We are a robotics research group that studies two-handed handling of cartons and small goods. We need a two-arm cobot workstation, with a gripper on each arm, over a work table.

1. Volume is 50 stations a year for our own labs and partners. Aim for US$60,000 or less each in parts and assembly.
2. Each arm has seven axes and carries 4 kg at its tool flange, gripper and camera included. The flange reaches at least 800 mm from the shoulder.
3. Both hands, pointing straight down, can touch the centre of the table.
4. Every joint turns at 100°/s or more.
5. Every joint reports its load torque, resolved to 0.1 N m.
6. Each gripper opens at least 90 mm and holds goods of 0.8 kg.
7. Tool flanges follow ISO 9409-1-50-4-M6, with 24 V, 0.5 A beside them for our own tools. Each hand carries our USB-C camera (46 × 30 × 112 mm, 1/4-20 thread).
8. The table is at least 1,400 × 650 mm, has a soft work surface 700 to 900 mm above the floor, and carries 40 kg anywhere.
9. There are two stop buttons. Either one stops both arms, which then hold their full load, as they must in a power cut.
10. Supply is 230 V, 1,600 W in all. Our computer mounts by VESA 100.
11. The station weighs at most 250 kg. Before the arms are fitted, everything passes a 900 mm door. The floor is concrete and may be drilled.
12. Card dust must stay out of the arms. People must see from any side that an arm is live.
13. Our technicians must be able to replace one joint's drive and keep the rest of the arm.

## Design

## What the loads ask

The hard case is an arm stretched out level with 4 kg. I plan 395 mm from shoulder to elbow and 385 mm from elbow to wrist. The tool face can stand another √(121² + 110²) = 164 mm out, so the reach is 944 mm.

The links beyond the shoulder pitch axis weigh an estimated 13.8 kg, centred 0.49 m out: 66 N m. The payload's centre lies about 1.03 m out: 4 × 9.81 × 1.03 = 40 N m. The shoulder must therefore hold about 107 N m. The same sum gives about 50 N m at the elbow and 15 N m at the wrist.

## Where the arms sit, and other main choices

| Choice | Taken | Alternative | Why it loses |
|---|---|---|---|
| Arm seats | level, side by side on a column behind the table | standing on the table | two 178 mm feet take work surface, and the table must resist every stop |
| Reducer | strain wave | planetary | 5 arcmin of backlash is 1.4 mm at 944 mm |
| Torque reading | strain gauges after the gear | motor current | gear friction hides light contact |
| Joint drive | cartridge pushed into the link | motor and gear built into the link | a repair strips the link |
| Stability | deck plus floor anchors | more ballast | see the stand |

Level seats have a price: J1 carries the arm's weight, so it needs the same large drive as J2.

The J1 axes are 450 mm apart and 1,420 mm high. With a hand pointing down on the work mat, J6 hangs 268 mm below the shoulder. The arm then spans √(780² − 268²) + 110 = 843 mm. The table's centre is at most 721 mm away, measured level from the farther shoulder.

The arms are mirror images, so a motion taught to one serves the other with its signs changed. This costs three extra casting patterns.

## Fourteen joints from three sizes

| Axes | Needed, N m | Joint rated / peak | Gear average / peak | Motor × ratio × 0.7 | Brake |
|---|---|---|---|---|---|
| J1, J2 | 107 | 117 / 160 | 140 / 217 | 118 | 158 |
| J3, J4 | 50 | 60 / 85 | 64 / 113 | 63 | 74 |
| J5 to J7 | 15 | 22 / 39 | 27 / 43 | 28 | 50 |

The large and medium gears are 120:1, the small ones 80:1. The slowest joints turn at 120°/s, with the motor at 120 × 120 / 6 = 2,400 rpm. Three sizes instead of seven keep the batches large, which serves the cost aim.

A crossed roller bearing carries each output. J1's is 70 × 100 × 13 mm and sees about 150 N m of tilt from a stretched arm. Behind the gear sit the frameless motor, a power-off spring brake, the encoders and a drive board.

The torque disc joins the output to the neighbouring link. Only short H-shaped beams connect its hub and rim: six in the larger sizes, four in the small. Gauges sit on their 0.5 mm webs. Two opposed gauge sites add torque and cancel bending. I aim for 1 mV/V at rated torque. Four 4 mm dowels take J1's torque into the disc: 160 / (4 × 0.030) = 1.33 kN each, or 106 MPa, so the disc can slip no further than their 0.02 mm of play.

## Links that are mostly hollow

Each link is a barrel meeting a tube, or in the wrist a second barrel, with the cartridges stopping on inner ledges. A cutter cannot reach the room behind those ledges, and a die-casting tool cannot be repaid by 50 to 100 pieces a year. Sand casting round a core suits both. It asks for 3.5 mm walls and for machining stock on the faces that matter. Six M4 and a dowel hold a cartridge in a barrel; eight or twelve radial M4 hold it in a tube.

Gaskets under the caps, an O-ring at each housing and a membrane over each torque disc are meant to keep card dust out. A lit cyan ring at every seam shows from all sides that the arm is live.

## Hands

One servo drives two geared parallelogram fingers, 90 mm between pivots, so the pads keep their angle: they lean in 1.5° and meet at their points. At 32° the tips stand 2 × (12 + 90 sin 32° − 8 − 0.9) = 102 mm apart. The servo's lasting 1.6 N m gives 1.6 / (2 × 0.090) = 8.9 N a pad. Holding 0.8 kg then needs a friction coefficient of 0.44, which rubber on card should give.

## Stand and table

Two loaded, stretched arms pull about 10 kg m outside the front feet. The 59 kg deck and two controllers hold back 59 × 0.325 + 22 × 0.355 = 27 kg m, before the column counts. A brake stop of both arms is worse: I estimate up to 1.2 kN of lift at a foot. Ballast against that means 122 kg over the foot, which breaks the 250 kg limit. Each levelling foot therefore has a lug for an M10 floor anchor.

The column is 80 × 80 × 4 mm tube. Both arms bend it with about 405 N m, only 15 MPa. I choose the section for stiffness and add three braces.

The table stands free, so leaning on it does not move the arms.

## Materials and processes

| Pieces | Material | Process |
|---|---|---|
| Base, links, wrist | A356 | sand cast, machined, painted |
| Joint housings, clamp rings, rear plates, flange parts | 6061-T6 | turned, drilled or milled |
| Output hubs, torque discs | 7075-T6 | turned; discs milled |
| Motor shafts, finger gears | C45 | turned; shafts ground, gears hobbed |
| Cable tubes | stainless 304 | turned, ground |
| Caps, gripper bodies, fingers, boxes | PA12 | laser sintered, no tooling |
| Fingertips | rubber | compression moulded |
| Gaskets, membranes | EPDM | cut from sheet |
| Stand, table frame | S235 | sawn, laser cut, turned, welded, powder coated |
| Table top | maple | routed, oiled |

Strain wave gears, motors, bearings, brakes, encoders, servos, controllers and levelling feet are bought.

## Wires

Power and data run from board to board through a 10 mm bore in each joint, with plugs at both ends. A small board in the flange section makes the tool socket's 24 V. Camera and gripper share a sleeved cable outside the arm, which the group can change without opening a link. It can snag: before release its loops must be worked out over the joints' full travel, and its tightest bends need a trial.

Either stop button drops two separate supply rails, one for the brake coils and one for the gate drivers. Losing either rail shuts the brakes and removes motor torque.

## Assembly and service

1. Weld and coat the stand; fit its feet, controllers and computer.
2. Build, wire and test each cartridge on the bench.
3. Bolt on the bases and work outward, cartridge then link.
4. Fit flange sections, grippers and outside cables; close the caps.
5. Anchor the feet, place the table, calibrate.

To replace a drive, a technician removes the links beyond it, then takes out the cartridge; its plugs are reached under a cap or once it is out.

## Check against the brief

The model still lacks two changes named below as due before release: the grippers' braked servos, and room for a finger between the wiring box and the J6 barrel.

- **Cost:** not costed; parts and assembly must still be priced against the US$60,000. Three joint sizes, sand castings and untooled nylon serve it.
- **Payload and reach:** 4 kg is not shown, as 107 of 117 N m at the shoulder rests on estimated link masses. The links must be weighed before release; if the sum then passes 117 N m, J1 and J2 need a stronger motor. Reach met, 944 mm for the 800 asked.
- **Table centre:** met for each hand in turn, 721 of 843 mm.
- **Speed:** met for a joint moved alone: 120°/s at the slowest, and at 100°/s a fully loaded J2 takes 107 × 1.75 / 0.7 = 267 W at its motor's shaft, which leaves 213 W of its controller's 480 W for losses and for holding the other joints. How many loaded joints can keep 100°/s together has to be worked out.
- **Torque resolution:** to be tested; I estimate 0.02 N m at the largest joints.
- **Gripper:** opening met, 102 mm; 0.8 kg to be tested on real cartons.
- **Flange, 24 V socket, camera, VESA 100:** met, by four M6 on a 50 mm circle with a 63 mm register; a fused 0.5 A; a 46.6 × 30.6 mm cradle with a 1/4-20 screw; and four M4 100 mm apart.
- **Table:** size and height met, 1,550 × 760 mm, surface at 782 mm. With 40 kg at a corner the foot tube sees about 50 MPa and two wood screws about 0.9 kN each; that load is to be tested.
- **Stops and holding:** brake torque exceeds the load at every joint, but the hold on goods is missed: the grippers lose power too, and nothing then locks their fingers. Before release each gripper needs a servo with a power-off brake, which locks the fingers on 0.8 kg as they stand; which one fits, and how the gripper body must change for it, has to be worked out. The stop circuit is to be tested.
- **Supply:** met by a limit. Controller outputs and computer add up to 2 × 500 + 600 = 1,600 W, before the controllers' own losses. Each controller is therefore set to draw at most 480 W from the mains, losses included, which slows heavy moves: the station draws at most 2 × 480 + 600 = 1,560 W. The limit is to be tested.
- **Mass and door:** arms 40, controllers 22, stand 110, table 45, computer and tools 8: about 225 kg estimated, of 250. The deck is 840 mm wide and the table 760 mm, for a 900 mm door. Met.
- **Dust:** to be tested. **Live light:** met, fourteen rings.
- **Joint replacement:** met by the cartridges.

Trade-offs I accept, save the gears' life, the clash of hands and the finger trap, which stay open:

- The arms must not run until the feet are anchored.
- J1 and J2's gears are rated 87 N m at 2,000 rpm, so constant work at full stretch shortens their life, at that speed to about (87 / 107)³ = 54%. The group must still be asked how many hours it works so.
- A braked joint keeps an estimated 0.02° to 0.03° of lash.
- Folded over the forearm, the J7 barrel and flange section would clear it by only 3 mm, where a finger needs the 25 mm gap of ISO 13854. The joint itself can turn to 260°, so the controller stops J6 at 127°, 37° past a straight hand, which leaves about 26 mm. A hand pointing down on the table's centre needs only about 55°; to bend farther that way, J5 must turn the wrist round.
- The gripper can hit the forearm, so the controller limits self-collision and keeps the gripper and its wiring box 25 mm off. This limit and J6's are to be tested.
- Both hands reach the table's centre, so one can hit the other: in the pose drawn, 12° more at the right arm's J4 drives its fingers into the left camera. Joint limits that prevented this would cost the shared reach, so the motion program on the computer must keep the hands apart; how it does so has to be settled before release, then tested.
- As J7 turns, the wiring box passes the J6 barrel with about 8 mm to spare, and a finger can be caught there. Before release the box must sit farther out along the tool, for the same 25 mm; how it then shares that room with the gripper and the cables has to be worked out.

design.py (build123d, millimetres) builds the pieces and their assembly, and ends with product, the parts list, where each made piece names the folder of its shop programs. Its other words: bodies: what moves as one, the first standing still; joins: how the copies of a body hold; joints: a tree, each at 0 in the pose drawn; loops: pins that close a linkage; couples: gears, screws, belts and cables; order: each copy with the way it comes from, and how far; show: about six seconds of the product at work; yearly: how many are made in a year; spec: the ratings, loads, sizes and flows of such a product; drives: what moves each axis; tools: tool points with their payload; harnesses: wires and cables with their ends, holds and runs, cut to length. Part 1 of 5:

FILE: design.py
"""Two-arm cobot workstation: two mirrored seven-axis torque-sensing arms with grippers on one column, over a work table."""
import functools
import math
from collections import defaultdict
from itertools import accumulate, groupby
from types import SimpleNamespace as Sizes

from build123d import *


# ---------------------------------------------------------------- axes
ARM_SPACING, ARM_HEIGHT = 450, 1420
BASE_LENGTH = 155
ELBOW_OFFSET = 20
WRIST_AHEAD, WRIST_ASIDE, WRIST_OUT = 40, 77, 110  # from the J6 seam to the J7 seam; folded over the forearm, the flange section would clear it by only 3, so J6 stops short of that
FLANGE_Z = 81  # from the J7 seam to the tool face
RANGES = [(-160, 160), (-130, 130), (-170, 170), (-107, 154), (-170, 170), (-80, 260), (-170, 170)]  # each joint's own; the controller stops J6 at 127
PAYLOAD = 4  # kg at each flange
HAND = {"left": 1, "right": -1}  # the right arm is the mirror image of the left
POSE = {"left": (-40, 53, 76, 102, 16, 106, 50), "right": (-35, 80, 55, 101, 19, 76, 116)}

# ---------------------------------------------------------------- where a joint cartridge meets its links; z from the seam, the output toward +z
SEAM = 2.5  # each link ends this far from the middle of the seam
MOTOR_DEPTH, OUTPUT_DEPTH = 49, 45  # the cartridge's two mounting faces
RADIAL_Z, RADIAL_THREAD = 40, 7.2  # the rings of screws beside the roll joints
SEAT_WALL = 4  # link wall round the cartridge
WALL = 3.5  # cast wall
LEDGE = 5  # thickness of the inner flange that the cartridge stops on
LEDGE_WIDE, STOP_WIDE = 8, 3  # that flange in a pitch barrel and in a roll tube
BOLT_INSET = 4  # axial link screws, from the seat
RADIAL_SCREWS = {63: 12, 52: 8}  # in each ring, by the link's radius
AXIAL_ANGLES = range(30, 360, 60)
SPOT_D, SPOT_DEEP = 8.5, 1  # spot faces under those screws
CLOCK_PIN, CLOCK_INSET, CLOCK_DEEP = 3, 5, 5  # the dowel that clocks a cartridge in a barrel
MASTER_D, MASTER_DEEP, MASTER_Z, MASTER_ANGLES = 2, 2, 14, (90, 270)  # a two-pin gauge drops into these across a seam at the joint's zero
LEAD_IN, MOUTH = 0.5, 1  # chamfers; the larger takes in an O-ring
SLIP = 0.04  # off the diameter of pilots and bonded seats
SPIGOT_PLAY = 0.1  # off the diameter of the large spigots
CARTRIDGE_PLAY = 0.06  # off the diameter of a cartridge, where it slides into a link
SNUG = 0.02  # play of dowels, and of the fine-turned spigots that centre a gear (H6 and g5)
PRESS = 0.02  # off the diameter of holes that hold a pin or a tube
CLEAR = {2: 2.4, 2.5: 2.9, 3: 3.4, 4: 4.5, 5: 5.5, 6: 6.6, 8: 9}
PITCH = {2: 0.4, 2.5: 0.45, 3: 0.5, 4: 0.7, 5: 0.8, 6: 1, 8: 1.25, 10: 1, 16: 2, 20: 1.5}  # M10 and M20 are the sockets' fine threads
INSERT_L = {3: 6, 4: 8}  # heat-set inserts in the printed pieces
SINK = {3: 6.72, 4: 8.96}  # ISO 10642 heads

# ---------------------------------------------------------------- links; the origin is the pitch seam, +y runs through the barrel to the cap, +z along the tube
# tube rows: z, half width, inner side, outer side, share of the elbow offset
CAP_WALL, GASKET, BOSS_R, BOSS_INSET = 2.5, 1, 4.5, 6
GASKET_FITTED = 0.8
CAP_SEAT, CAP_BORE, CAP_THREAD = 3, 6.4, 8  # the caps' M3 screws
SKEW = 7  # at the elbow, the caps' tails turn this far to follow the offset tubes
BIG_DROP = Sizes(r=63, tail_r=34, tail_z=62, tilt=0)  # teardrop outline of a cap, and the slope of its seat
SMALL_DROP = Sizes(r=52, tail_r=30, tail_z=52, tilt=8)
WRIST_DROP = Sizes(r=52, tail_r=34, tail_z=52, tilt=0)
SHOULDER_CAP = Sizes(drop=BIG_DROP, high=14, slope=0, full=7)  # height and slope of the crown, and how full its shoulder is
UPPER_ARM_CAP = Sizes(drop=BIG_DROP, high=20, slope=-7, full=3)
ELBOW_CAP = Sizes(drop=SMALL_DROP, high=32, slope=-3, full=3.2)
FOREARM_CAP = Sizes(drop=SMALL_DROP, high=8, slope=7, full=4)
WRIST_CAP = Sizes(drop=WRIST_DROP, high=26, slope=0, full=3.2)
CAP_RECESS = (14, 16, 0.6)  # in the tails of the upper arm's and the elbow's caps
SHOULDER = Sizes(cap=SHOULDER_CAP, rim=82, roll=(0, 30, 210), roll_r=63, pitch_depth=MOTOR_DEPTH, roll_depth=OUTPUT_DEPTH,
                 rows=[(0, 59, 16, 74, 0), (64, 58, 5, 77, 0), (100, 59, -14, 80, 0), (130, 61, -27, 87, 0), (162, 63, -33, 93, 0)])
UPPER_ARM = Sizes(cap=UPPER_ARM_CAP, rim=86, roll=(0, 35, 205), roll_r=52, pitch_depth=OUTPUT_DEPTH, roll_depth=MOTOR_DEPTH,
                  rows=[(0, 59, 14, 80, 0), (64, 55, 5, 82, 0), (96, 52, -8, 84, 0), (124, 52, -14, 86, 0), (150, 52, -17, 87, 0)])
ELBOW = Sizes(cap=ELBOW_CAP, rim=64, roll=(-ELBOW_OFFSET, 30, 190), roll_r=52, pitch_depth=MOTOR_DEPTH, roll_depth=OUTPUT_DEPTH,
              rows=[(0, 49, 14, 61, 0), (53, 47, 5, 68, 0.35), (84, 47, -8, 73, 0.6), (112, 49, -16, 78, 0.85), (138, 52, -22, 82, 1)])
FOREARM = Sizes(cap=FOREARM_CAP, rim=60, roll=(-ELBOW_OFFSET, 25, 195), roll_r=52, pitch_depth=OUTPUT_DEPTH, roll_depth=MOTOR_DEPTH,
                rows=[(0, 49, 14, 57, 0), (53, 48, 5, 64, 0.35), (84, 48, -12, 69, 0.62), (112, 50, -22, 74, 0.9), (140, 52, -27, 77, 1)])
OUTER_FOREARM = Sizes(cap=FOREARM_CAP, rim=60, roll=(0, 30, 190), roll_r=52, pitch_depth=OUTPUT_DEPTH, roll_depth=OUTPUT_DEPTH,
                      rows=[(0, 49, 14, 57, 0), (53, 45, 5, 63, 0), (84, 45, -6, 69, 0), (112, 48, -15, 76, 0), (144, 52, -22, 82, 0)])
WRIST_RIM, WRIST_END, END_CAP_HIGH = WRIST_ASIDE - 3, 93, 10  # cap seats of the J6 and the J7 barrel, from their seams
WRIST_CAP_END = WRIST_OUT - WRIST_DROP.r - 1
NECK_ROWS = [(0, 49, 12, 63, 0), (30, 46, 14, 65, 1), (58, 37, 20, 66, 3), (84, 36, 27, 78, 3), (110, 36, 32, 92, 3)]  # the last column is x
NECK_MIDDLE = 36
WRIST_WAY = (23, 57)
FOOT_R, FOOT_HIGH, FLARE_TOP = 89, 16, 105
BASE_PCD, BASE_BOLT_SEAT, BASE_POCKET = 160, 12, 17
BASE_PILOT, BASE_SOLE, DOWEL = 120, 10, 8
BASE_SOCKET_Z, BASE_SOCKET_X, BASE_BOSS_R, BASE_SOCKET_THREAD = 48, 84, 18, 20

# ---------------------------------------------------------------- joint cartridges
# Motors, bearings and gears have catalogue sizes. The wave generators are bored to order for the hollow shaft and its seal, and so is the smallest cup for the cable tube.
# gear_nm: at 2000 rpm, highest average, repeated peak. rated is under both the average and motor_nm x ratio x 0.7; peak is the drive's current limit.
LARGE = Sizes(size=25, r=63, ratio=120, gear_nm=(87, 140, 217), rated=117, peak=160, speed=120, spline_d=85, spline_w=10, spline_pcd=75, pitch_d=63.5, gear_m=4, cup_l=21.8,
              boss_d=40, boss_bore=20, boss_pcd=30, boss_t=5, roller_bore=70, roller_d=100, roller_w=13, roller_pitch=84.2, disc_pcd=60, disc_m=4, plate_angle=8,
              clamp_screws=16, disc_screws=12, beams=6, beam_root=40, rib=2.5,
              stator=85, stack=13, winding=5.5, gap_d=63, rotor_bore=51, brake=56, amps=9.2, motor_nm=1.4,
              grams=(210, 84, 126, 200, 150, 332, 120))  # spline, cup, cam, the bearing's two rings, stator, rotor
MEDIUM = Sizes(size=20, r=52, ratio=120, gear_nm=(52, 64, 113), rated=60, peak=85, speed=140, spline_d=70, spline_w=7.5, spline_pcd=62, pitch_d=50.8, gear_m=3, cup_l=21.3,
               boss_d=32, boss_bore=16, boss_pcd=24, boss_t=4, roller_bore=50, roller_d=80, roller_w=13, roller_pitch=64.3, disc_pcd=42, disc_m=4, plate_angle=15,
               clamp_screws=12, disc_screws=8, beams=6, beam_root=30, rib=1.5,
               stator=70, stack=10, winding=5, gap_d=51, rotor_bore=40, brake=48, amps=7.2, motor_nm=0.75, grams=(130, 56, 84, 157, 113, 192, 72))
SMALL = Sizes(size=17, r=52, ratio=80, gear_nm=(22, 27, 43), rated=22, peak=39, speed=280, spline_d=60, spline_w=6.5, spline_pcd=54, pitch_d=43.2, gear_m=3, cup_l=21.4,
              boss_d=28, boss_bore=15, boss_pcd=21.5, boss_t=4, roller_bore=40, roller_d=65, roller_w=10, roller_pitch=52, disc_pcd=33, disc_m=3, plate_angle=15,
              clamp_screws=8, disc_screws=8, beams=4, beam_root=27, rib=1.2,
              stator=60, stack=10, winding=4.5, gap_d=43, rotor_bore=33, brake=48, amps=5.5, motor_nm=0.5, grams=(75, 30, 45, 93, 67, 138, 54))
BRAKES = {56: (1.32, 190), 48: (0.62, 130)}  # N m and grams by diameter; each slips before its gear's momentary limit
JOINTS = [LARGE, LARGE, MEDIUM, MEDIUM, SMALL, SMALL, SMALL]
CUP_SCREWS, SPLINE_SCREWS = 8, 12
SHIM_T = 0.2  # friction shim; on bare metal the cup would slip at peak torque
PINCH = 0.15  # nose and hub end this far short, so that the screws clamp the roller bearing's rings
NOSE_Z, CLAMP_T, CLAMP_LAP, CLAMP_SKIRT = 32, 3.5, 4, 4  # front of the crossed roller bearing, and the clamp ring that caps it
NOSE_BACK, NOSE_END, NOSE_WALL = 16, NOSE_Z - CLAMP_SKIRT - PINCH, 7.6
CLAMP_HEAD_DEEP = 3
HUB_TOP, HUB_FLOOR = 30, 25
DRIVE_PINS, DRIVE_PIN_L = 4, 12  # hardened dowels, as thick as the disc's screws, take the torque from hub to disc
DISC_HOLLOW, DISC_LOW, DISC_FLOOR, DISC_FACE, DISC_RIM = 34, 36, 37, 42, 11
COUNTERBORE, DISC_THREAD = {3: 6, 4: 7.5}, 6  # blind, so that the disc shuts the link
SHEAR_WEB, ROSETTE, GAUGE_ANGLES = 0.5, (4.5, 7, 0.3), (30, 210)  # opposed half bridges: their torque adds up, their bending and side force cancel
BEAM_TOP, WEB_W, POCKET_CORNER = OUTPUT_DEPTH - GASKET, 8.5, 2  # the beams give 1 mV/V at the rated torque
POCKET_DEEP = (BEAM_TOP - DISC_LOW - SHEAR_WEB) / 2
MEMBRANE_LAND, MEMBRANE_LAP, GAUGE_WAY = 3.5, 2.5, 5  # a soft membrane shuts the windows between the beams
TORQUE_BOARD_D, TORQUE_BOARD_PCD, TORQUE_BOARD_ANGLE = 46, 38, 37.5  # its screws, from the gauges' line
CUP_Z = 16  # output face of the flexspline
GEAR_FLOOR, WALL_BACK = -16.5, -22.5  # the wall between gear and motor
BAND_BACK, BAND_FRONT, REAR_BAND, WAIST_WALL = -8, 6, -35, 3
SEAL_Z, SEAL_GROOVE, SEAL_DEEP, SEAL_CORD, SEAL_STRETCH, RUNNING_GAP = 4, 2.65, 1.65, 2, 0.02, 0.3
LIP_SEAL_W, TUBE_SEAL_D, CAM_HUB_D, CAM_HUB = 3, 22, 27, 5.5
LIGHT_Z, LIGHT_GROOVE, LIGHT_DEEP, LIGHT_STRIP = -0.25, 3, 2, (1.6, 2.7)
LIGHT_WAY, LIGHT_INSET = 4.5, 7  # the hole for the strip's lead
HOUSING_BACK, SPIGOT, PLATE_FLOOR, PLATE_BACK = -45, 2, -48.5, -54.5
BEARING_BORE, BEARING_D, BEARING_W, BEARING_LIP, BEARING_SHOULDER = 17, 26, 5, 23, 19.5  # 6803
BEARING_SEAT, JOURNAL = BEARING_D + 0.01, BEARING_BORE + 0.01  # H6 and k6; retaining rings locate the front bearing, the rear one floats
FRONT_BEARING_Z, BEARING_BOSS_D, BEARING_BOSS_END = -25.5, 31, -27.2
SHAFT_RING = Sizes(inner=16.4, outer=19.2, t=0.5, groove=0.6)  # single-turn retaining rings, as they lie in their grooves
BORE_RING = Sizes(inner=23.5, outer=26.8, t=0.6, groove=0.7)
RING_GAP = 12  # degrees
BALL_PCD, BALL_D = 21.5, 2.4
WASHER_BORE, WASHER_D, WASHER_T, WASHER_ROOM, WASHER_WAVES = 22, 25.5, 0.3, 1, 4
REAR_BEARING_Z = PLATE_FLOOR - BEARING_W + WASHER_ROOM
SHAFT_BORE, SHAFT_FLATS, SHAFT_NOSE, SHAFT_END = 13, 15.6, 2, -71
BRAKE_FLATS = SHAFT_FLATS - 0.1  # the brake disc floats on the rear flats
ROTOR_FRONT, ROTOR_LAND, ROTOR_WAIST = -28, 3, 20  # the rotor is bonded on two lands
TUBE_STOCK, TUBE_D, TUBE_BORE, TUBE_TOP, TUBE_END = 12, 11.9, 10, 24, -77
BRAKE_HIGH, BRAKE_SCREW_SEAT, BRAKE_ANGLES = 13, 10, (30, 150, 270)
RING_FACE, SET_SCREW = -73, 2  # magnetic code rings, each set against a shoulder
MOTOR_RING = Sizes(d=44, seat=16, hub=21, shoulder=-65, screw_z=-69.5, screw_r=BRAKE_FLATS / 2)
OUTPUT_RING = Sizes(d=30, seat=11.4, hub=16, shoulder=-71.5, screw_z=-74.5, screw_r=5.7)
POST_PCD, POST_HIGH, RETAINER_POST, RETAINER_T = 64, 21, 8, 1.5
LEAD_ANGLE, LEAD_SLOT_R, LEAD_SLOT_W = 60, 27, 8  # the leads of motor and light pass the rear plate here
BOARD_D, BOARD_HOLE, BOARD_T, BOARD_SCREW, BOARD_THREAD = 78, 17, 1.6, 3.2, 5
BUS_SOCKETS, SOCKET_PEG = [(-7.5, 18.5, 1), (7.5, -18.5, -1)], (3, 5.82, 2.35)  # x, y and the way each faces; a Micro-Fit socket's pegs, how far ahead of its pins, and aside
NOTCH_PCD, NOTCH_D = 72, 16  # the leads of motor, brake and light pass the board's edge here
BUSH_BORE, LAST_BUSH_BORE, BUSH_FLANGE, BUSH_L = 4.2, 2.2, 14, 8
BOARD_Z = PLATE_BACK - POST_HIGH
BRIDGE_R, BRIDGE_ANGLES, FET_T, GAP_PAD = 33, (24, 57, 90), 1, 1  # the bridge's three legs lie under the board's rim, on a pad on the heat block
PAD_SQUEEZE = 0.25  # the switches press this far into the pad
HEAT_BLOCK = Sizes(inner=28.5, outer=37.5, start=10, span=100, corner=1.5, high=POST_HIGH - FET_T - GAP_PAD + PAD_SQUEEZE, pcd=65, angles=(43.5, 76.5), seat=11)
READ_HEADS = [(-19, 0), (0, 12), (0, -12)]  # one for the motor; two opposed for the output, whose mean is free of runout

# ---------------------------------------------------------------- flange section, z from the J7 seam; the tool face is ISO 9409-1-50-4-M6
FLANGE_PCD, FLANGE_REGISTER, FLANGE_RECESS, FLANGE_STEP, FLANGE_PIN = 50, 63, 31.5, 6, 6
FLANGE_ROOM, FLANGE_FLOOR, FLANGE_SHOULDER, FLANGE_END_R = 42, 65, 72, 46
FLANGE_LINE, LINE_DEEP = (69, 69.8), 0.5  # the line round its end
FLANGE_THREAD, BOX_THREAD = 10, 7  # blind, so that the flange section stays shut
DIMPLE_Z, DIMPLE_D, DIMPLE_DEEP, DIMPLE_PITCH, DIMPLE_ANGLE = 57, 3, 4, 7, 45
FLAT_W, FLAT_DEEP = 12, 1.5  # the flat that the three dimples stand in
PORT_Z, PORT_FACE, PORT_POCKET, PORT_TILT, PORT_ANGLES = 55, 47.5, 20, 25, (90, 135)  # scoops that run out toward the tool; they lie beyond the J7 cartridge
PORT_BOARD, PORT_BOARD_Y, PORT_BOARD_HOLES = (40, 26), -20, [(0, -9), (0, 9)]
ADAPTER_TOP, ADAPTER_R, ADAPTER_NECK_R, ADAPTER_BAND, ADAPTER_FLOOR = 118, 44, 43, 100, 89
NECK_D, NECK_DEEP = 65, 14  # the gripper's spigot
SLIT, SLIT_ROOT, EAR_ROOT, LEVER_Y, LEVER_SEAT, LEVER_STUD = 2, 10, 34.5, 38, 10, 20  # the adapter's clamp collar and its lever
BOX_W, BOX_LOW, BOX_HIGH, BOX_FLOOR, BOX_TOP, BOX_WALL = 58, 14, 84, 55, 78, 2.5  # interface box; its floor and top are radii
BOX_SCREWS, BOX_SCREW_Z, BOX_LID_T = (-10, 10), 57, 3
BOX_BOARD, BOX_BOARD_Z, BOX_BOARD_R, BOX_BOARD_HOLES = (48, 30), 38, 60, (-20, 20)
TRUNK_D, TOOL_CABLE_D, LEAD_HOLE = 16, 6, 4
BOX_PORT_R, BOX_PORT_X, BOX_INLET_R, BOX_INLET_Z = 65, 15.5, 70, 66
RELIEFS = {LEAD_HOLE: Sizes(hole=8, flats=7.3, panel=1.6, head=11, head_t=4.8, length=12),  # strain relief bushings by cable
           TOOL_CABLE_D: Sizes(hole=11.1, flats=10, panel=2.4, head=14.1, head_t=6, length=15)}

# ---------------------------------------------------------------- gripper; z from the adapter, the fingers open along x, the camera stands toward +y
GRIP_W, GRIP_SHELF, GRIP_TOP, GRIP_BACK, COVER_DEEP = 68, 54, 87, -50, 18
SLOT_BACK, SLOT_FRONT, PLATE_T = -12.5, 6.3, 4
GEAR_MODULE, GEAR_TEETH, GEAR_W, GEAR_HUB, GEAR_BACKLASH = 1, 24, 6, 1.5, 0.1
PIVOT_X, PIVOT_Z = GEAR_MODULE * GEAR_TEETH / 2, 72
LINK_SHIFT = (16, -4)  # from each finger pivot to the outer link's
FINGER_L, FINGER_T, TONGUE_T, PAD_X = 90, 12, 8, -8
LEAF_LOW, LEAF_WIDEST, LEAF_W, LEAF_CROWN = 22, 42, 26, 20  # the outer link spreads into a crowned leaf
LEAF_FLUTE = (58, 26, 6)  # its middle, length and width
MAIN_PIN, LINK_PIN, PIN_PLAY, PRINTED_PLAY = 4, 3, 0.1, 0.2
PIVOT_BUSH, PIVOT_PLAY = 4.5, 0.03  # bonded in the printed links
KNUCKLE_W, KNUCKLE_TOP, TIP_TOP, TOE_IN = 18, 14, 50, 1.5  # the pads lean inward, so that they meet at their points
LINK_PIN_DEEP = 8
HORN_PCD, HORN_THREADS, HORN_T, HORN_ANGLES = 16, 8, 5, (-45, 0, 45, 135, 180, 225)  # the driven gear is screwed to the horn, metal on metal
FINGER_PIN, FINGER_PIN_PCD, FINGER_PIN_L, HEAD_POCKET = 4, 14, 14, (4.2, 2.5)  # two dowels in each gear drive its finger
TOOTH_PHASE = 90 / GEAR_TEETH  # the teeth stand a quarter pitch off the dowels, so that two like gears mesh
SERVO_W, SERVO_L, SERVO_H, SERVO_NOSE, SERVO_FACE = 28.5, 46.5, 34, 11.25, -15.5
# The empty points meet at -2 degrees. On work the servo closes on torque, toward the range's end: 9 N a pad without end, 23 N for a moment, for work up to 0.8 kg.
GRIP_RANGE, GRIP_PINCH, GRIP_POSE = (-4, 32), -2.2, {"left": 4, "right": 28}
CAMERA_W, CAMERA_T, CAMERA_L, CAMERA_LEAN, CAMERA_FOOT = 46, 30, 112, 28, (26, 24)
CRADLE_FLOOR, CRADLE_HIGH, CRADLE_SCREW, CRADLE_FOOT = 6, 30, 28, 38

# ---------------------------------------------------------------- stand and table
DECK_W, DECK_FRONT, DECK_BACK, DECK_T, DECK_TOP = 840, -585, 165, 12, 215
COLUMN, COLUMN_Y, TUBE_WALL = 80, 80, 4
BEAM_L, BEAM_H, BEAM_CAP_T = 560, 100, 3
BRACE, BRACE_WALL, BRACE_LEAN, BRACE_TOP = 60, 3, 32, 630  # the top is where its middle meets the column
BRACE_ANGLES = (-90, 0, 180)
PAD_T, PAD_SPIGOT, PAD_HOLLOW, PAD_FLOOR, PAD_THREAD, PAD_PIN = 40, 5, 100, 10, 20, 12  # the arms' seats
LEG_D, LEG_L, LEG_INSET, LEG_THREAD, LEG_PLATE = 50, 113, (40, 50), 50, (68, 88, DECK_T)
LEG_PATTERN = (44, 64)  # each leg's screws in the deck
FOOT_HEX_TOP, FOOT_STUD, FOOT_SOLE, LOCK_NUT_T = 35, 80, 3, 14.8
FOOT_LUG = Sizes(reach=58, wide=30, t=4, hole=13)  # a brake stop of both arms lifts a foot with up to 1.2 kN, so each takes an M10 floor anchor
EARTH_X, EARTH_Y, EARTH_Z, RING_T = -55, 130, 70, 0.8  # earth screws on each controller and on the deck behind it
CONTROLLER, CONTROLLER_X, CONTROLLER_Y = (230, 423, 230), {"left": 255, "right": -300}, -180
CONTROLLER_SCREWS, PANEL_SUNK = (170, 340), 4
SIDE_LIGHT, SIDE_LIGHT_Z = (2, 350, 8), 105  # the light strip in each side of a controller
SOCKET_SIZES = {"M12": (12, 12), "M23": (23, 23), "RJ45": (16, 14), "C13": (27, 19)}  # mouths of the bought units' sockets
SOCKET_ROW, SOCKET_HIGH = 200, 3
CONTROLLER_SOCKETS = {"enable": ("M12", 96), "stop": ("M12", -15), "mains": ("C13", 12), "arm": ("M23", 44), "net": ("RJ45", 72)}
COMPUTER_SOCKETS = {"left tool": ("M12", 95), "right tool": ("M12", -140), "left net": ("RJ45", 20), "right net": ("RJ45", -190), "mains": ("C13", -20), "enable": ("M12", 58)}
COMPUTER, COMPUTER_AT, VESA, BRACKET_T = (440, 70, 290), (-95, 880), 100, 4
CASE_SCREW_INSET, CASE_SCREW_WELL, CASE_LATCH = 28, (12, 3), (22, 95, 12)
STOP_Z, STOP_BOX, STOP_SCREWS = 1180, 68, (-24, 24)
TABLE, TABLE_X, TABLE_BACK, TABLE_TOP = (1550, 760, 40), -76, -640, 756
FOAM, FOAM_X, FOAM_BACK = (1260, 640, 25), -150, -660
MAT, MAT_X = (720, 530, 1), -8
TRESTLE_SPAN, TRESTLE_FOOT, TRESTLE_POST, TRESTLE_PLATE, STRETCHER = 1100, (60, 30, 640), (50, 80), (160, 96, 5), (40, 60, 560)
FOOT_CAP_WALL, FOOT_CAP_L = 4, 35
STOP_BRACKET, STOP_BRACKET_AT = (80, 50, 5), (350, 90)  # its legs and wall; from the table's middle, and behind its front edge
TIE_MOUNT, TIE_ROWS = (19, 4.5), (-1180, -720)  # side and height; where they hold the stop cables under the top
TRESTLE_WALL, WOOD_SCREW_HEAD, PILOT_HOLE = 2, 10, (3.5, 32)
TABLE_CORNER, CARD_T, CARTON_AT, CARTON_TURN = 6, 1.5, (-38, -905), 6

# ---------------------------------------------------------------- straps for the outside cables
STRAP_W, STRAP_T, ARM_CABLE_D, STOP_CABLE_D = 16, 1.5, 10, 5
NECK_STRAP_Z, NECK_STRAP_TURN = 89, {"left": 0, "right": -40}
LINK_STRAPS = {"Upper arm": (142, 255, "right"), "Elbow": (104, 188, "left"), "Forearm": (114, 115, "right")}  # z on the link, the way its eye points, and the arm
BASE_STRAP_Z, BEAM_STRAP_X, COLUMN_STRAP_Z = 135, -110, (1080, 760)


# ================================================================ helpers
UP = (Align.CENTER, Align.CENTER, Align.MIN)
DOWN = (Align.CENTER, Align.CENTER, Align.MAX)
BARREL = Plane((0, 0, 0), (0, 0, 1), (0, 1, 0))  # a pitch barrel's frame: z toward the cap, x toward the tube


def sin(degrees):
    return math.sin(math.radians(degrees))


def cos(degrees):
    return math.cos(math.radians(degrees))


def tan(degrees):
    return math.tan(math.radians(degrees))


def circle_of(diameter, angles, start=0):
    """Points on a bolt circle; angles is a list of them, or their number."""
    angles = [start + 360 * k / angles for k in range(angles)] if isinstance(angles, int) else angles
    return [(diameter / 2 * cos(a), diameter / 2 * sin(a)) for a in angles]


def broken(corners):
    """An outline whose corners (u, v, size) are chamfered."""
    points = []
    for k, corner in enumerate(corners):
        if len(corner) == 2:
            points.append(corner)
            continue
        for other in (corners[k - 1], corners[(k + 1) % len(corners)]):
            share = corner[2] / math.dist(corner[:2], other[:2])
            points.append((corner[0] + (other[0] - corner[0]) * share, corner[1] + (other[1] - corner[1]) * share))
    return points


def outline(corners, plane=Plane.XY, radius=0):
    with BuildSketch(plane) as sketch:
        with BuildLine():
            Polyline(*broken(corners), close=True)
        make_face()
        if radius:
            fillet(sketch.vertices(), radius)
    return sketch.sketch


def turned(corners):
    """The solid of a half section (radius, z)."""
    with BuildPart() as part:
        revolve(outline(corners, Plane.XZ), Axis.Z)
    return part.part


def ring_section(bore, outside, low, high, edge=0):
    corners = [(bore / 2, low), (outside / 2, low), (outside / 2, high), (bore / 2, high)]
    return [(*c, edge) for c in corners] if edge else corners


def drill(places, diameter, depth, sink=0):
    """Holes down the -z of each place, in the part being built."""
    r = diameter / 2
    mouth = [(r, r - sink / 2), (sink / 2, 0), (sink / 2, 1), (0, 1)] if sink else [(r, 1), (0, 1)]
    with Locations(*places):
        add(turned([(0, -depth), (r, -depth), *mouth]), mode=Mode.SUBTRACT)


def tap(places, size, depth):
    """Blind threads, each with two pitches of core hole under it."""
    r, core, floor = size / 2, round(size - PITCH[size], 1) / 2, depth + 2 * PITCH[size]
    with Locations(*places):
        add(turned([(0, -floor), (core, -floor), (core, -depth), (r, -depth), (r, 1), (0, 1)]), mode=Mode.SUBTRACT)


def ream(places, diameter, depth):
    """Blind holes for dowels that go in so deep, each with its drilled hole under it."""
    drill(places, diameter, depth + 0.5)
    drill(places, round(diameter - 0.2, 1), depth + 1.5)


def on_top(points, z):
    return [Pos(x, y, z) for x, y in points]


def underneath(points, z):
    return [Pos(x, y, z) * Rot(180, 0, 0) for x, y in points]


def around(radius, z, angles):
    return [Rot(0, 0, a) * Pos(radius, 0, z) * Rot(0, 90, 0) for a in angles]


def screw_ring(r, z=RADIAL_Z, inset=0):
    """The radial screws of a link of outer radius r."""
    count = RADIAL_SCREWS[r]
    return around(r - inset, z, [360 * (k + 0.5) / count for k in range(count)])


def within(frame, places):
    return [frame * place for place in places]


def eased(rows, count=16):
    """Rows at even steps, on curves through the given ones that never overshoot."""
    rates = [[(v - u) / (b[0] - a[0]) for u, v in zip(a, b)] for a, b in zip(rows, rows[1:])]
    slopes = [rates[0], *([2 * p * q / (p + q) if p * q > 0 else 0 for p, q in zip(a, b)] for a, b in zip(rates, rates[1:])), rates[-1]]
    result = []
    for i in range(count):
        z = rows[0][0] + (rows[-1][0] - rows[0][0]) * i / (count - 1)
        k = max(j for j in range(len(rows) - 1) if rows[j][0] <= z)
        h = rows[k + 1][0] - rows[k][0]
        t = (z - rows[k][0]) / h
        result.append([(1 + 2 * t) * (1 - t) ** 2 * a + t * (1 - t) ** 2 * h * p + t * t * (3 - 2 * t) * b + t * t * (t - 1) * h * q
                       for a, b, p, q in zip(rows[k], rows[k + 1], slopes[k], slopes[k + 1])])
    return result


def lofted_tube(rows, wall=0):
    """A smooth tube along z through oval rows (z, half width, y0, y1, x); with a wall, the room inside it."""
    rows, wires = eased(rows), []
    for k, (z, half, y0, y1, x) in enumerate(rows):
        a, b = rows[max(k - 1, 0)], rows[min(k + 1, len(rows) - 1)]
        y0, y1 = (y + way * wall * math.hypot(1, (b[i] - a[i]) / (b[0] - a[0])) for y, way, i in ((y0, 1, 2), (y1, -1, 3)))
        points = [Vector(x + (half - wall) * sin(t), (y0 + y1) / 2 - (y1 - y0) / 2 * cos(t), z) for t in range(0, 360, 20)]
        wires.append(Wire([Edge.make_spline(points, periodic=True, parameters=list(range(len(points) + 1)))]))
    return Solid.make_loft(wires)


# ================================================================ links and caps
def teardrop(drop, inset=0, plane=Plane.XY):
    r, tail = drop.r - inset, drop.tail_r - inset
    flank = math.degrees(math.acos((r - tail) / drop.tail_z))
    a, b = (r * cos(flank), r * sin(flank)), (drop.tail_z + tail * cos(flank), tail * sin(flank))
    with BuildSketch(plane) as sketch:
        with BuildLine():
            ThreePointArc(a, (-r, 0), (a[0], -a[1]))
            Line((a[0], -a[1]), (b[0], -b[1]))
            ThreePointArc((b[0], -b[1]), (drop.tail_z + tail, 0), b)
            Line(b, a)
        make_face()
    return sketch.sketch


def cap_screws(drop):
    """Where a cap is screwed down, in the barrel's frame."""
    if drop is WRIST_DROP:
        return circle_of(2 * (drop.r - BOSS_INSET), 3, 60)
    return [(BOSS_INSET - drop.r, 0), *((drop.tail_z + x, y) for x, y in circle_of(2 * (drop.tail_r - BOSS_INSET), (-55, 55)))]


def head_plane(link, hand=1):
    """The barrel's frame, turned so that the cap's tail lies on the tube."""
    return Plane(Rot(0, -SKEW * hand * bool(link.roll[0]), 0) * BARREL.location)


def rim_plane(drop, height):
    return Plane((0, 0, height), (cos(drop.tilt), 0, sin(drop.tilt)), (-sin(drop.tilt), 0, cos(drop.tilt)))


def roll_plane(link, hand=1):
    """The frame of a link's roll seam: z runs into the tube."""
    return Plane((hand * link.roll[0], *link.roll[1:]), (0, 1, 0), (0, 0, -1))


def tube_rows(link, end):
    rows = [(*row[:4], row[4] * link.roll[0]) for row in link.rows]
    return [*rows, (end, *rows[-1][1:])] if end > rows[-1][0] + 5 else [*rows[:-1], (end, *rows[-1][1:])]


def link_head(drop, rim, low, inset=0):
    """The teardrop under a cap, from low up to its seat."""
    with BuildPart() as head:
        extrude(teardrop(drop, inset, Plane.XY.offset(low)), rim + drop.r - low)
        split(bisect_by=rim_plane(drop, rim), keep=Keep.BOTTOM)
    return head.part


def seat_section(r, depth, ledge):
    """The machined seat for a cartridge in a link of outer radius r."""
    seat = r - SEAT_WALL
    return [(0, 0), (seat + MOUTH, 0), (seat + MOUTH, SEAM), (seat, SEAM + MOUTH), (seat, depth), (seat - ledge, depth), (seat - ledge, depth + LEDGE + 2), (0, depth + LEDGE + 2)]


def axial_screws(r):
    return circle_of(2 * (r - SEAT_WALL - BOLT_INSET), AXIAL_ANGLES)


def clock_pin(r):
    return [(r - SEAT_WALL - CLOCK_INSET, 0)]


def master_holes(mouth, r):
    return within(mouth, around(r, MASTER_Z, MASTER_ANGLES))


def link_skin(link, stock=0):
    """A link's outer body; stock is what the casting has more on its three faces."""
    drop = link.cap.drop
    with BuildPart() as skin:
        with Locations(head_plane(link)):
            add(turned(ring_section(0, 2 * drop.r, SEAM - stock, OUTPUT_DEPTH)))
            add(link_head(drop, link.rim + stock, (link.rows[0][2] + link.rows[0][3]) / 2 - 6))
        add(lofted_tube(tube_rows(link, link.roll[2] - SEAM + stock)))
    return skin.part


def ledge_section(r, depth):
    """A barrel's inner flange as it is cast."""
    return ring_section(2 * (r - SEAT_WALL - LEDGE_WIDE - 2), 2 * r - 2, depth - 3, depth + LEDGE + SPOT_DEEP)


def leave_ledge(plane, drop, rim, depth, high):
    """Takes a barrel's inner flange and the cap's screw bosses out of the room being built."""
    with Locations(plane):
        add(turned(ledge_section(drop.r, depth)), mode=Mode.SUBTRACT)
        for x, y in cap_screws(drop):
            low = depth + LEDGE if x < drop.r else rim + x * tan(drop.tilt) - 12
            with Locations((x, y, low)):
                Cylinder(BOSS_R, rim + x * tan(drop.tilt) + high - low, align=UP, mode=Mode.SUBTRACT)


def bore_barrel(plane, r, depth):
    """Cuts a barrel's seat and its holes in the casting being built."""
    add(plane * turned(seat_section(r, depth, LEDGE_WIDE)), mode=Mode.SUBTRACT)
    with Locations(*[plane.location * p for p in on_top(axial_screws(r), depth + LEDGE)]):
        add(turned([(0, -LEDGE - 1), (CLEAR[4] / 2, -LEDGE - 1), (CLEAR[4] / 2, 0), (SPOT_D / 2, 0), (SPOT_D / 2, 2 * SPOT_DEEP), (0, 2 * SPOT_DEEP)]), mode=Mode.SUBTRACT)
    drill(within(plane.location, on_top(clock_pin(r), depth + LEDGE + SPOT_DEEP)), CLOCK_PIN - PRESS, LEDGE + SPOT_DEEP)
    drill(master_holes(plane.location, r), MASTER_D, MASTER_DEEP)


def bore_tube(plane, r, depth):
    """Cuts a roll tube's seat and its holes in the casting being built."""
    add(plane * turned(seat_section(r, depth, STOP_WIDE)), mode=Mode.SUBTRACT)
    drill(within(plane.location, screw_ring(r)), CLEAR[4], SEAT_WALL + 1, SINK[4])
    drill(master_holes(plane.location, r), MASTER_D, MASTER_DEEP)


def cap_threads(plane, drop, rim):
    return [plane.location * Pos(x, y, rim + x * tan(drop.tilt)) for x, y in cap_screws(drop)]


def link_room(link, past=1):
    """The cored room of a link."""
    with BuildPart() as room:
        add(lofted_tube(tube_rows(link, link.roll[2] - link.roll_depth - LEDGE), WALL))
        add(head_plane(link) * link_head(link.cap.drop, link.rim + past, link.pitch_depth + 2, WALL))
        leave_ledge(head_plane(link), link.cap.drop, link.rim, link.pitch_depth, past + 1)
    return room.part


@functools.cache
def cast_link(name):
    link = LINKS[name]
    with BuildPart() as casting:
        add(link_skin(link))
        add(link_room(link), mode=Mode.SUBTRACT)
        bore_barrel(BARREL, link.cap.drop.r, link.pitch_depth)
        bore_tube(roll_plane(link), link.roll_r, link.roll_depth)
        tap(cap_threads(head_plane(link), link.cap.drop, link.rim), 3, CAP_THREAD)
    return casting.part


LINKS = {"Shoulder": SHOULDER, "Upper arm": UPPER_ARM, "Elbow": ELBOW, "Forearm": FOREARM, "Outer forearm": OUTER_FOREARM}


def other_hand(casting):
    with BuildPart() as twin:
        mirror(casting, Plane.YZ)
    return twin.part


def make_shoulder():
    return cast_link("Shoulder")


def make_upper_arm():
    return cast_link("Upper arm")


def make_elbow_left():
    return cast_link("Elbow")


def make_elbow_right():
    return other_hand(cast_link("Elbow"))


def make_forearm_left():
    return cast_link("Forearm")


def make_forearm_right():
    return other_hand(cast_link("Forearm"))


def make_outer_forearm():
    return cast_link("Outer forearm")


def tool_barrel(hand=1):
    """The frame of the J7 barrel in the wrist: z toward its cap, x toward J6."""
    return Plane((-hand * WRIST_AHEAD, WRIST_ASIDE, WRIST_OUT), (0, 0, -1), (hand, 0, 0))


def wrist_skin(stock=0):
    r = WRIST_DROP.r
    with BuildPart() as skin:
        with Locations(BARREL):
            add(turned(ring_section(0, 2 * r, SEAM - stock, OUTPUT_DEPTH)))
            add(link_head(WRIST_DROP, WRIST_RIM + stock, NECK_MIDDLE))
        add(lofted_tube(NECK_ROWS))
        add(tool_barrel() * turned(ring_section(0, 2 * r, SEAM - stock, WRIST_END + stock)))
    return skin.part


def wrist_room(past=1):
    r = WRIST_DROP.r
    with BuildPart() as room:
        add(BARREL * link_head(WRIST_DROP, WRIST_RIM + past, MOTOR_DEPTH + 2, WALL))
        add(tool_barrel() * turned(ring_section(0, 2 * r, 0, WRIST_END)), mode=Mode.SUBTRACT)
        add(lofted_tube(NECK_ROWS, WALL))
        with Locations(BARREL.location * Pos(WRIST_CAP_END - WALL, 0, WRIST_RIM - WALL)):  # sill under the cap's tail
            Box(2 * WALL, 2 * r, 2 * WALL + past, align=(Align.MIN, Align.CENTER, Align.MIN), mode=Mode.SUBTRACT)
        add(tool_barrel() * turned(ring_section(0, 2 * (r - WALL), MOTOR_DEPTH + 2, WRIST_END + past)))
        with BuildSketch(Plane.XY.offset(r - 8)):  # cable way from J6 to J7
            with Locations(WRIST_WAY):
                RectangleRounded(14, 18, 4)
        extrude(amount=30)
        leave_ledge(BARREL, WRIST_DROP, WRIST_RIM, MOTOR_DEPTH, past + 1)
        leave_ledge(tool_barrel(), WRIST_DROP, WRIST_END, MOTOR_DEPTH, past + 1)
    return room.part


@functools.cache
def make_wrist_left():
    with BuildPart() as casting:
        add(wrist_skin())
        add(wrist_room(), mode=Mode.SUBTRACT)
        for plane, rim in ((BARREL, WRIST_RIM), (tool_barrel(), WRIST_END)):
            bore_barrel(plane, WRIST_DROP.r, MOTOR_DEPTH)
            tap(cap_threads(plane, WRIST_DROP, rim), 3, CAP_THREAD)
    return casting.part


def make_wrist_right():
    return other_hand(make_wrist_left())


def dome(cap, wall=0):
    """A cap's crown over its teardrop; with a wall, the room under it."""
    drop, wires = cap.drop, []
    rim = teardrop(drop, wall).wire()
    plan = [rim.position_at(k / 32) for k in range(32)]
    curve = [(cos(t / 4) ** (2 / cap.full), sin(t / 4) ** (2 / cap.full)) for t in range(353)]
    run = [0, *accumulate(math.hypot((b[0] - a[0]) * drop.r, (b[1] - a[1]) * cap.high) for a, b in zip(curve, curve[1:]))]
    for _, wide, rise in eased([(s, *point) for s, point in zip(run, curve)], 18):
        points = []
        for p in plan:
            x = drop.tail_z / 6 + (p.X - drop.tail_z / 6) * wide
            low, high = x * tan(drop.tilt) - bool(wall), cap.high - wall + x * tan(cap.slope)
            points.append(Vector(x, p.Y * wide, low + (high - low) * rise))
        wires.append(Wire([Edge.make_spline(points, periodic=True, parameters=list(range(len(points) + 1)))]))
    return Solid.make_loft(wires)


def base_skin(stock=0):
    r = BIG_DROP.r
    with BuildPart() as skin:
        with BuildSketch(Plane.XZ):
            with BuildLine():
                Polyline((FOOT_R, FOOT_HIGH), (FOOT_R, -stock), (0, -stock), (0, BASE_LENGTH - SEAM + stock), (r, BASE_LENGTH - SEAM + stock), (r, FLARE_TOP))
                TangentArc((r, FLARE_TOP), (FOOT_R, FOOT_HIGH), tangent=(0, -1))
            make_face()
        revolve(axis=Axis.Z)
    return skin.part


def base_room():
    r = BIG_DROP.r - WALL
    top = BASE_LENGTH - MOTOR_DEPTH - LEDGE
    with BuildPart() as room:
        with BuildSketch(Plane.XZ):
            with BuildLine():
                Polyline((FOOT_R - 6, FOOT_HIGH + 3), (FOOT_R - 6, BASE_SOLE), (0, BASE_SOLE), (0, top), (r, top))
                TangentArc((r, top), (FOOT_R - 6, FOOT_HIGH + 3), tangent=(0, -1))
            make_face()
        revolve(axis=Axis.Z)
        with Locations(*on_top(BASE_BOLTS, 0)):
            Cylinder(BASE_POCKET / 2 + SEAT_WALL, top, align=UP, mode=Mode.SUBTRACT)
    return room.part


BASE_BOLTS = circle_of(BASE_PCD, 4, 45)
BASE_DOWEL = [(0, 70)]
BASE_SEAM = Plane((0, 0, BASE_LENGTH), (0, 1, 0), (0, 0, -1))
BASE_SOCKET = Plane((-BASE_SOCKET_X, 0, BASE_SOCKET_Z), (0, 1, 0), (-1, 0, 0))


def make_base():
    with BuildPart() as base:
        add(base_skin())
        with Locations(BASE_SOCKET):
            Cylinder(BASE_BOSS_R, 30, align=DOWN)
        add(base_room(), mode=Mode.SUBTRACT)
        bore_tube(BASE_SEAM, BIG_DROP.r, MOTOR_DEPTH)
        drill(underneath([(0, 0)], 0), BASE_PILOT, BASE_SOLE + 1, BASE_PILOT + 2 * LEAD_IN)
        drill(on_top(BASE_BOLTS, FLARE_TOP), BASE_POCKET, FLARE_TOP - BASE_BOLT_SEAT)
        drill(on_top(BASE_BOLTS, BASE_BOLT_SEAT), CLEAR[8], BASE_BOLT_SEAT)
        drill(underneath(BASE_DOWEL, 0), DOWEL + PIN_PLAY, BASE_SOLE + 1)
        drill([BASE_SOCKET.location], BASE_SOCKET_THREAD, 30)
    return base.part


def cap_shell(cap):
    seats = [Pos(x, y, x * tan(cap.drop.tilt) + CAP_SEAT) for x, y in cap_screws(cap.drop)]
    barrel = Pos(WRIST_OUT, 0, WRIST_ASIDE - WRIST_RIM - GASKET_FITTED) * Rot(90, 0, 0)
    with BuildPart() as room:
        add(dome(cap, CAP_WALL))
        with Locations(*seats):
            Cylinder(BOSS_R, 4 * cap.high, mode=Mode.SUBTRACT)
        if cap is WRIST_CAP:
            with Locations(barrel):
                Cylinder(WRIST_OUT - WRIST_CAP_END + CAP_WALL, 2 * cap.drop.r, mode=Mode.SUBTRACT)
    with BuildPart() as shell:
        add(dome(cap))
        add(room.part, mode=Mode.SUBTRACT)
        with Locations(*seats):
            add(turned([(0, -2 * CAP_SEAT), (CLEAR[3] / 2, -2 * CAP_SEAT), (CLEAR[3] / 2, 0), (CAP_BORE / 2, 0), (CAP_BORE / 2, 2 * cap.high), (0, 2 * cap.high)]), mode=Mode.SUBTRACT)
        if cap in (UPPER_ARM_CAP, ELBOW_CAP):
            with BuildPart(mode=Mode.SUBTRACT):
                with BuildSketch():
                    with Locations((cap.drop.tail_z, 0)):
                        RectangleRounded(*CAP_RECESS[:2], 2)
                extrude(amount=2 * cap.high)
                add(Pos(0, 0, -CAP_RECESS[2]) * dome(cap), mode=Mode.SUBTRACT)
        if cap is WRIST_CAP:  # its tail runs up to the J7 barrel
            with Locations(barrel):
                Cylinder(WRIST_OUT - WRIST_CAP_END, 2 * cap.drop.r, mode=Mode.SUBTRACT)
    return shell.part


def make_shoulder_cap():
    return cap_shell(SHOULDER_CAP)


def make_upper_arm_cap():
    return cap_shell(UPPER_ARM_CAP)


def make_elbow_cap():
    return cap_shell(ELBOW_CAP)


def make_forearm_cap():
    return cap_shell(FOREARM_CAP)


def make_wrist_cap():
    return cap_shell(WRIST_CAP)


def make_end_cap():
    r, screws = WRIST_DROP.r, cap_screws(WRIST_DROP)
    with BuildPart() as cap:
        Cylinder(r, END_CAP_HIGH, align=UP)
        fillet(cap.edges().sort_by(Axis.Z)[-1], END_CAP_HIGH - 2)
        add(turned([(0, 0), (r - CAP_WALL, 0), (r - CAP_WALL, END_CAP_HIGH - CAP_WALL, 4), (0, END_CAP_HIGH - CAP_WALL)]), mode=Mode.SUBTRACT)
        with Locations(*on_top(screws, 0)):
            Cylinder(BOSS_R, END_CAP_HIGH - 4, align=UP)
        with Locations(*on_top(circle_of(2 * (r - BOSS_INSET - 1.5), 3, 60), 0)):
            Cylinder(BOSS_R, END_CAP_HIGH - 2, align=UP)
        drill(on_top(screws, END_CAP_HIGH), CAP_BORE, END_CAP_HIGH - CAP_SEAT)
        drill(on_top(screws, CAP_SEAT), CLEAR[3], CAP_SEAT)
    return cap.part


def gasket(drop, round_only=False):
    """A flat gasket that lies on a cap's sloping seat."""
    stretch = 1 / cos(drop.tilt)
    shift = drop.r * (1 - stretch)
    flat = Sizes(r=drop.r, tail_r=drop.tail_r, tail_z=(drop.tail_z + drop.tail_r) * stretch - drop.tail_r - shift)
    screws = [(x * stretch, y) for x, y in cap_screws(drop)]
    with BuildPart() as seal:
        with BuildSketch():
            if round_only:
                Circle(drop.r - 0.2)
                Circle(drop.r - WALL, mode=Mode.SUBTRACT)
            else:
                with Locations((shift, 0)):
                    add(teardrop(flat, 0.2))
                    add(teardrop(flat, WALL), mode=Mode.SUBTRACT)
            if drop is WRIST_DROP and not round_only:
                with Locations((WRIST_CAP_END, 0)):  # cut short at the J7 barrel
                    Rectangle(2 * WALL, 2 * drop.r)
                    Rectangle(drop.r, 2 * drop.r, align=(Align.MIN, Align.CENTER), mode=Mode.SUBTRACT)
                add(teardrop(flat, 0.2), mode=Mode.INTERSECT)
            with Locations(*screws):
                Circle(BOSS_R)
                Circle(CLEAR[3] / 2 + 0.1, mode=Mode.SUBTRACT)
        extrude(amount=GASKET)
    return seal.part


def make_shoulder_gasket():
    return gasket(BIG_DROP)


def make_elbow_gasket():
    return gasket(SMALL_DROP)

def make_wrist_gasket():
    return gasket(WRIST_DROP)


def make_end_gasket():
    return gasket(WRIST_DROP, round_only=True)


# ================================================================ joint cartridge
def seat_r(j):
    return j.r - SEAT_WALL


def stack_front(j):
    return WALL_BACK - 1 - j.winding


def rotor_back(j):
    return stack_front(j) - j.stack - 2


def spline_front(j):
    return CUP_Z - j.cup_l


def spline_back(j):
    return spline_front(j) - j.spline_w


def spigot_r(j):
    return max(j.stator, MEDIUM.stator) / 2 + 2


def spline_screws(j):
    return circle_of(j.spline_pcd, SPLINE_SCREWS)


def clamp_screws(j):
    return circle_of(j.roller_d + NOSE_WALL, j.clamp_screws)


def cup_screws(j):
    return circle_of(j.boss_pcd, CUP_SCREWS, 180 / CUP_SCREWS)


def disc_screws(j):
    return circle_of(j.disc_pcd, j.disc_screws)


def drive_pins(j):
    return circle_of(j.disc_pcd, DRIVE_PINS, 180 / j.disc_screws)


def plate_screws(j):
    return circle_of(2 * seat_r(j) - 10, 3, j.plate_angle)


def brake_screws(brake):
    return circle_of(brake - 7, BRAKE_ANGLES)


def light_way(j):
    return circle_of(2 * (seat_r(j) - LIGHT_INSET), [LEAD_ANGLE])


def notch(r, floor, z0, z1):
    """The four corners of a groove in a half section."""
    return [(r, z0), (floor, z0), (floor, z1), (r, z1)]


POSTS = circle_of(POST_PCD, 3)
BLOCK_SEAT, BLOCK_SCREWS = Pos(0, 0, PLATE_BACK) * Rot(180, 0, 0), circle_of(HEAT_BLOCK.pcd, HEAT_BLOCK.angles)
TORQUE_DECK = Pos(0, 0, DISC_FACE) * Rot(0, 0, GAUGE_ANGLES[0])
TORQUE_SCREWS = circle_of(TORQUE_BOARD_PCD, 2, TORQUE_BOARD_ANGLE)
STILL_GROOVE = (-SEAL_Z - SEAL_GROOVE, -SEAL_Z)
STRIP_GROOVE = (LIGHT_Z - LIGHT_GROOVE / 2, LIGHT_Z + LIGHT_GROOVE / 2)
BORE_GROOVE = (FRONT_BEARING_Z - BORE_RING.t + BORE_RING.groove, FRONT_BEARING_Z - BORE_RING.t)


def housing_section(j, boss=True):
    """Outside from the back to the front, then inside from the front to the back. The room round the bearing's boss is milled."""
    seat, land, waist = seat_r(j) - CARTRIDGE_PLAY / 2, seat_r(j) - RUNNING_GAP, j.spline_d / 2 + WAIST_WALL
    roller, spline, stator, nose = j.roller_d / 2, j.spline_d / 2, (j.stator + SLIP) / 2, j.roller_d / 2 + NOSE_WALL
    shoulder, back, lip = NOSE_Z - j.roller_w, spline_back(j), FRONT_BEARING_Z + BEARING_W
    wall = [(BEARING_BOSS_D / 2, BEARING_BOSS_END), (BEARING_BOSS_D / 2, WALL_BACK), (stator - 1, WALL_BACK)] if boss else [(stator - 1, BEARING_BOSS_END)]
    return [(seat, HOUSING_BACK, LEAD_IN), *notch(seat, waist, REAR_BAND, BAND_BACK), *notch(seat, seat_r(j) - SEAL_DEEP, *STILL_GROOVE),
            *notch(seat, seat_r(j) - LIGHT_DEEP, *STRIP_GROOVE), (seat, SEAM - 0.5), (land, SEAM), (land, BAND_FRONT, LEAD_IN),
            (waist, BAND_FRONT), (waist, NOSE_BACK), (nose, NOSE_BACK), (nose, NOSE_END, 0.3),
            (roller, NOSE_END, LEAD_IN), (roller, shoulder), (spline + 0.5, shoulder), (spline + 0.5, back + 4), (spline, back + 3.5), (spline, back),
            (j.pitch_d / 2 + 1, back), (j.pitch_d / 2 + 1, GEAR_FLOOR), (BEARING_LIP / 2, GEAR_FLOOR, 0.3), (BEARING_LIP / 2, lip), (BEARING_SEAT / 2, lip),
            *notch(BEARING_SEAT / 2, BORE_RING.outer / 2, *BORE_GROOVE), (BEARING_SEAT / 2, BEARING_BOSS_END, 0.3), *wall, (stator - 1, stack_front(j)), (stator, stack_front(j)),
            (stator, HOUSING_BACK + SPIGOT, LEAD_IN), (spigot_r(j), HOUSING_BACK + SPIGOT), (spigot_r(j), HOUSING_BACK, 0.3)]


def make_joint_housing(j):
    with BuildPart() as housing:
        revolve(outline(housing_section(j), Plane.XZ), Axis.Z)
        drill(on_top(spline_screws(j), spline_back(j)), j.gear_m, spline_back(j) - WALL_BACK)
        tap(on_top(clamp_screws(j), NOSE_END), 3, CAP_THREAD)
        for points, size in ((axial_screws(j.r), 4), (plate_screws(j), 3), (clock_pin(j.r), CLOCK_PIN + SNUG)):
            drill(underneath(points, HOUSING_BACK), size, REAR_BAND - HOUSING_BACK)
        tap(screw_ring(j.r, -RADIAL_Z, SEAT_WALL), 4, RADIAL_THREAD)
        drill(underneath(light_way(j), HOUSING_BACK), LIGHT_WAY, STRIP_GROOVE[1] - HOUSING_BACK)
        drill(around(seat_r(j), LIGHT_Z, [LEAD_ANGLE]), LIGHT_STRIP[1], LIGHT_INSET)
    return housing.part


def rear_plate_section(j):
    rim, spigot, top = seat_r(j) - RUNNING_GAP, spigot_r(j) - SNUG / 2, HOUSING_BACK + SPIGOT - 0.2
    return [(spigot_r(j) + 1, PLATE_BACK, LEAD_IN), (spigot_r(j) + 1, -MOTOR_DEPTH), (rim, -MOTOR_DEPTH, LEAD_IN), (rim, HOUSING_BACK), (spigot, HOUSING_BACK), (spigot, top, 0.3),
            (spigot_r(j) - 3, top), (spigot_r(j) - 3, PLATE_FLOOR), (BEARING_SEAT / 2, PLATE_FLOOR, 0.3), (BEARING_SEAT / 2, PLATE_FLOOR - BEARING_W),
            (BEARING_LIP / 2, PLATE_FLOOR - BEARING_W), (BEARING_LIP / 2, PLATE_BACK)]


def lead_slot(j):
    """The two ends of the slot for the leads of motor and light."""
    return circle_of(2 * LEAD_SLOT_R + spigot_r(j) - spigot_r(MEDIUM), [LEAD_ANGLE]) + light_way(j)


def plate_threads(j):
    """For the brake, the board's posts and the heat block."""
    return underneath(brake_screws(j.brake) + POSTS, PLATE_BACK) + within(BLOCK_SEAT, on_top(BLOCK_SCREWS, 0))


def make_rear_plate(j):
    a, b = lead_slot(j)
    with BuildPart() as plate:
        revolve(outline(rear_plate_section(j), Plane.XZ), Axis.Z)
        drill(underneath(axial_screws(j.r) + clock_pin(j.r), -MOTOR_DEPTH), CLEAR[4], LEDGE)
        drill(underneath(plate_screws(j), -MOTOR_DEPTH), CLEAR[3], LEDGE, SINK[3])
        drill(plate_threads(j), 3, PLATE_FLOOR - PLATE_BACK)
        with BuildSketch(Plane.XY.offset(PLATE_BACK)):
            SlotCenterPoint(((a[0] + b[0]) / 2, (a[1] + b[1]) / 2), b, LEAD_SLOT_W)
        extrude(amount=15, mode=Mode.SUBTRACT)
    return plate.part
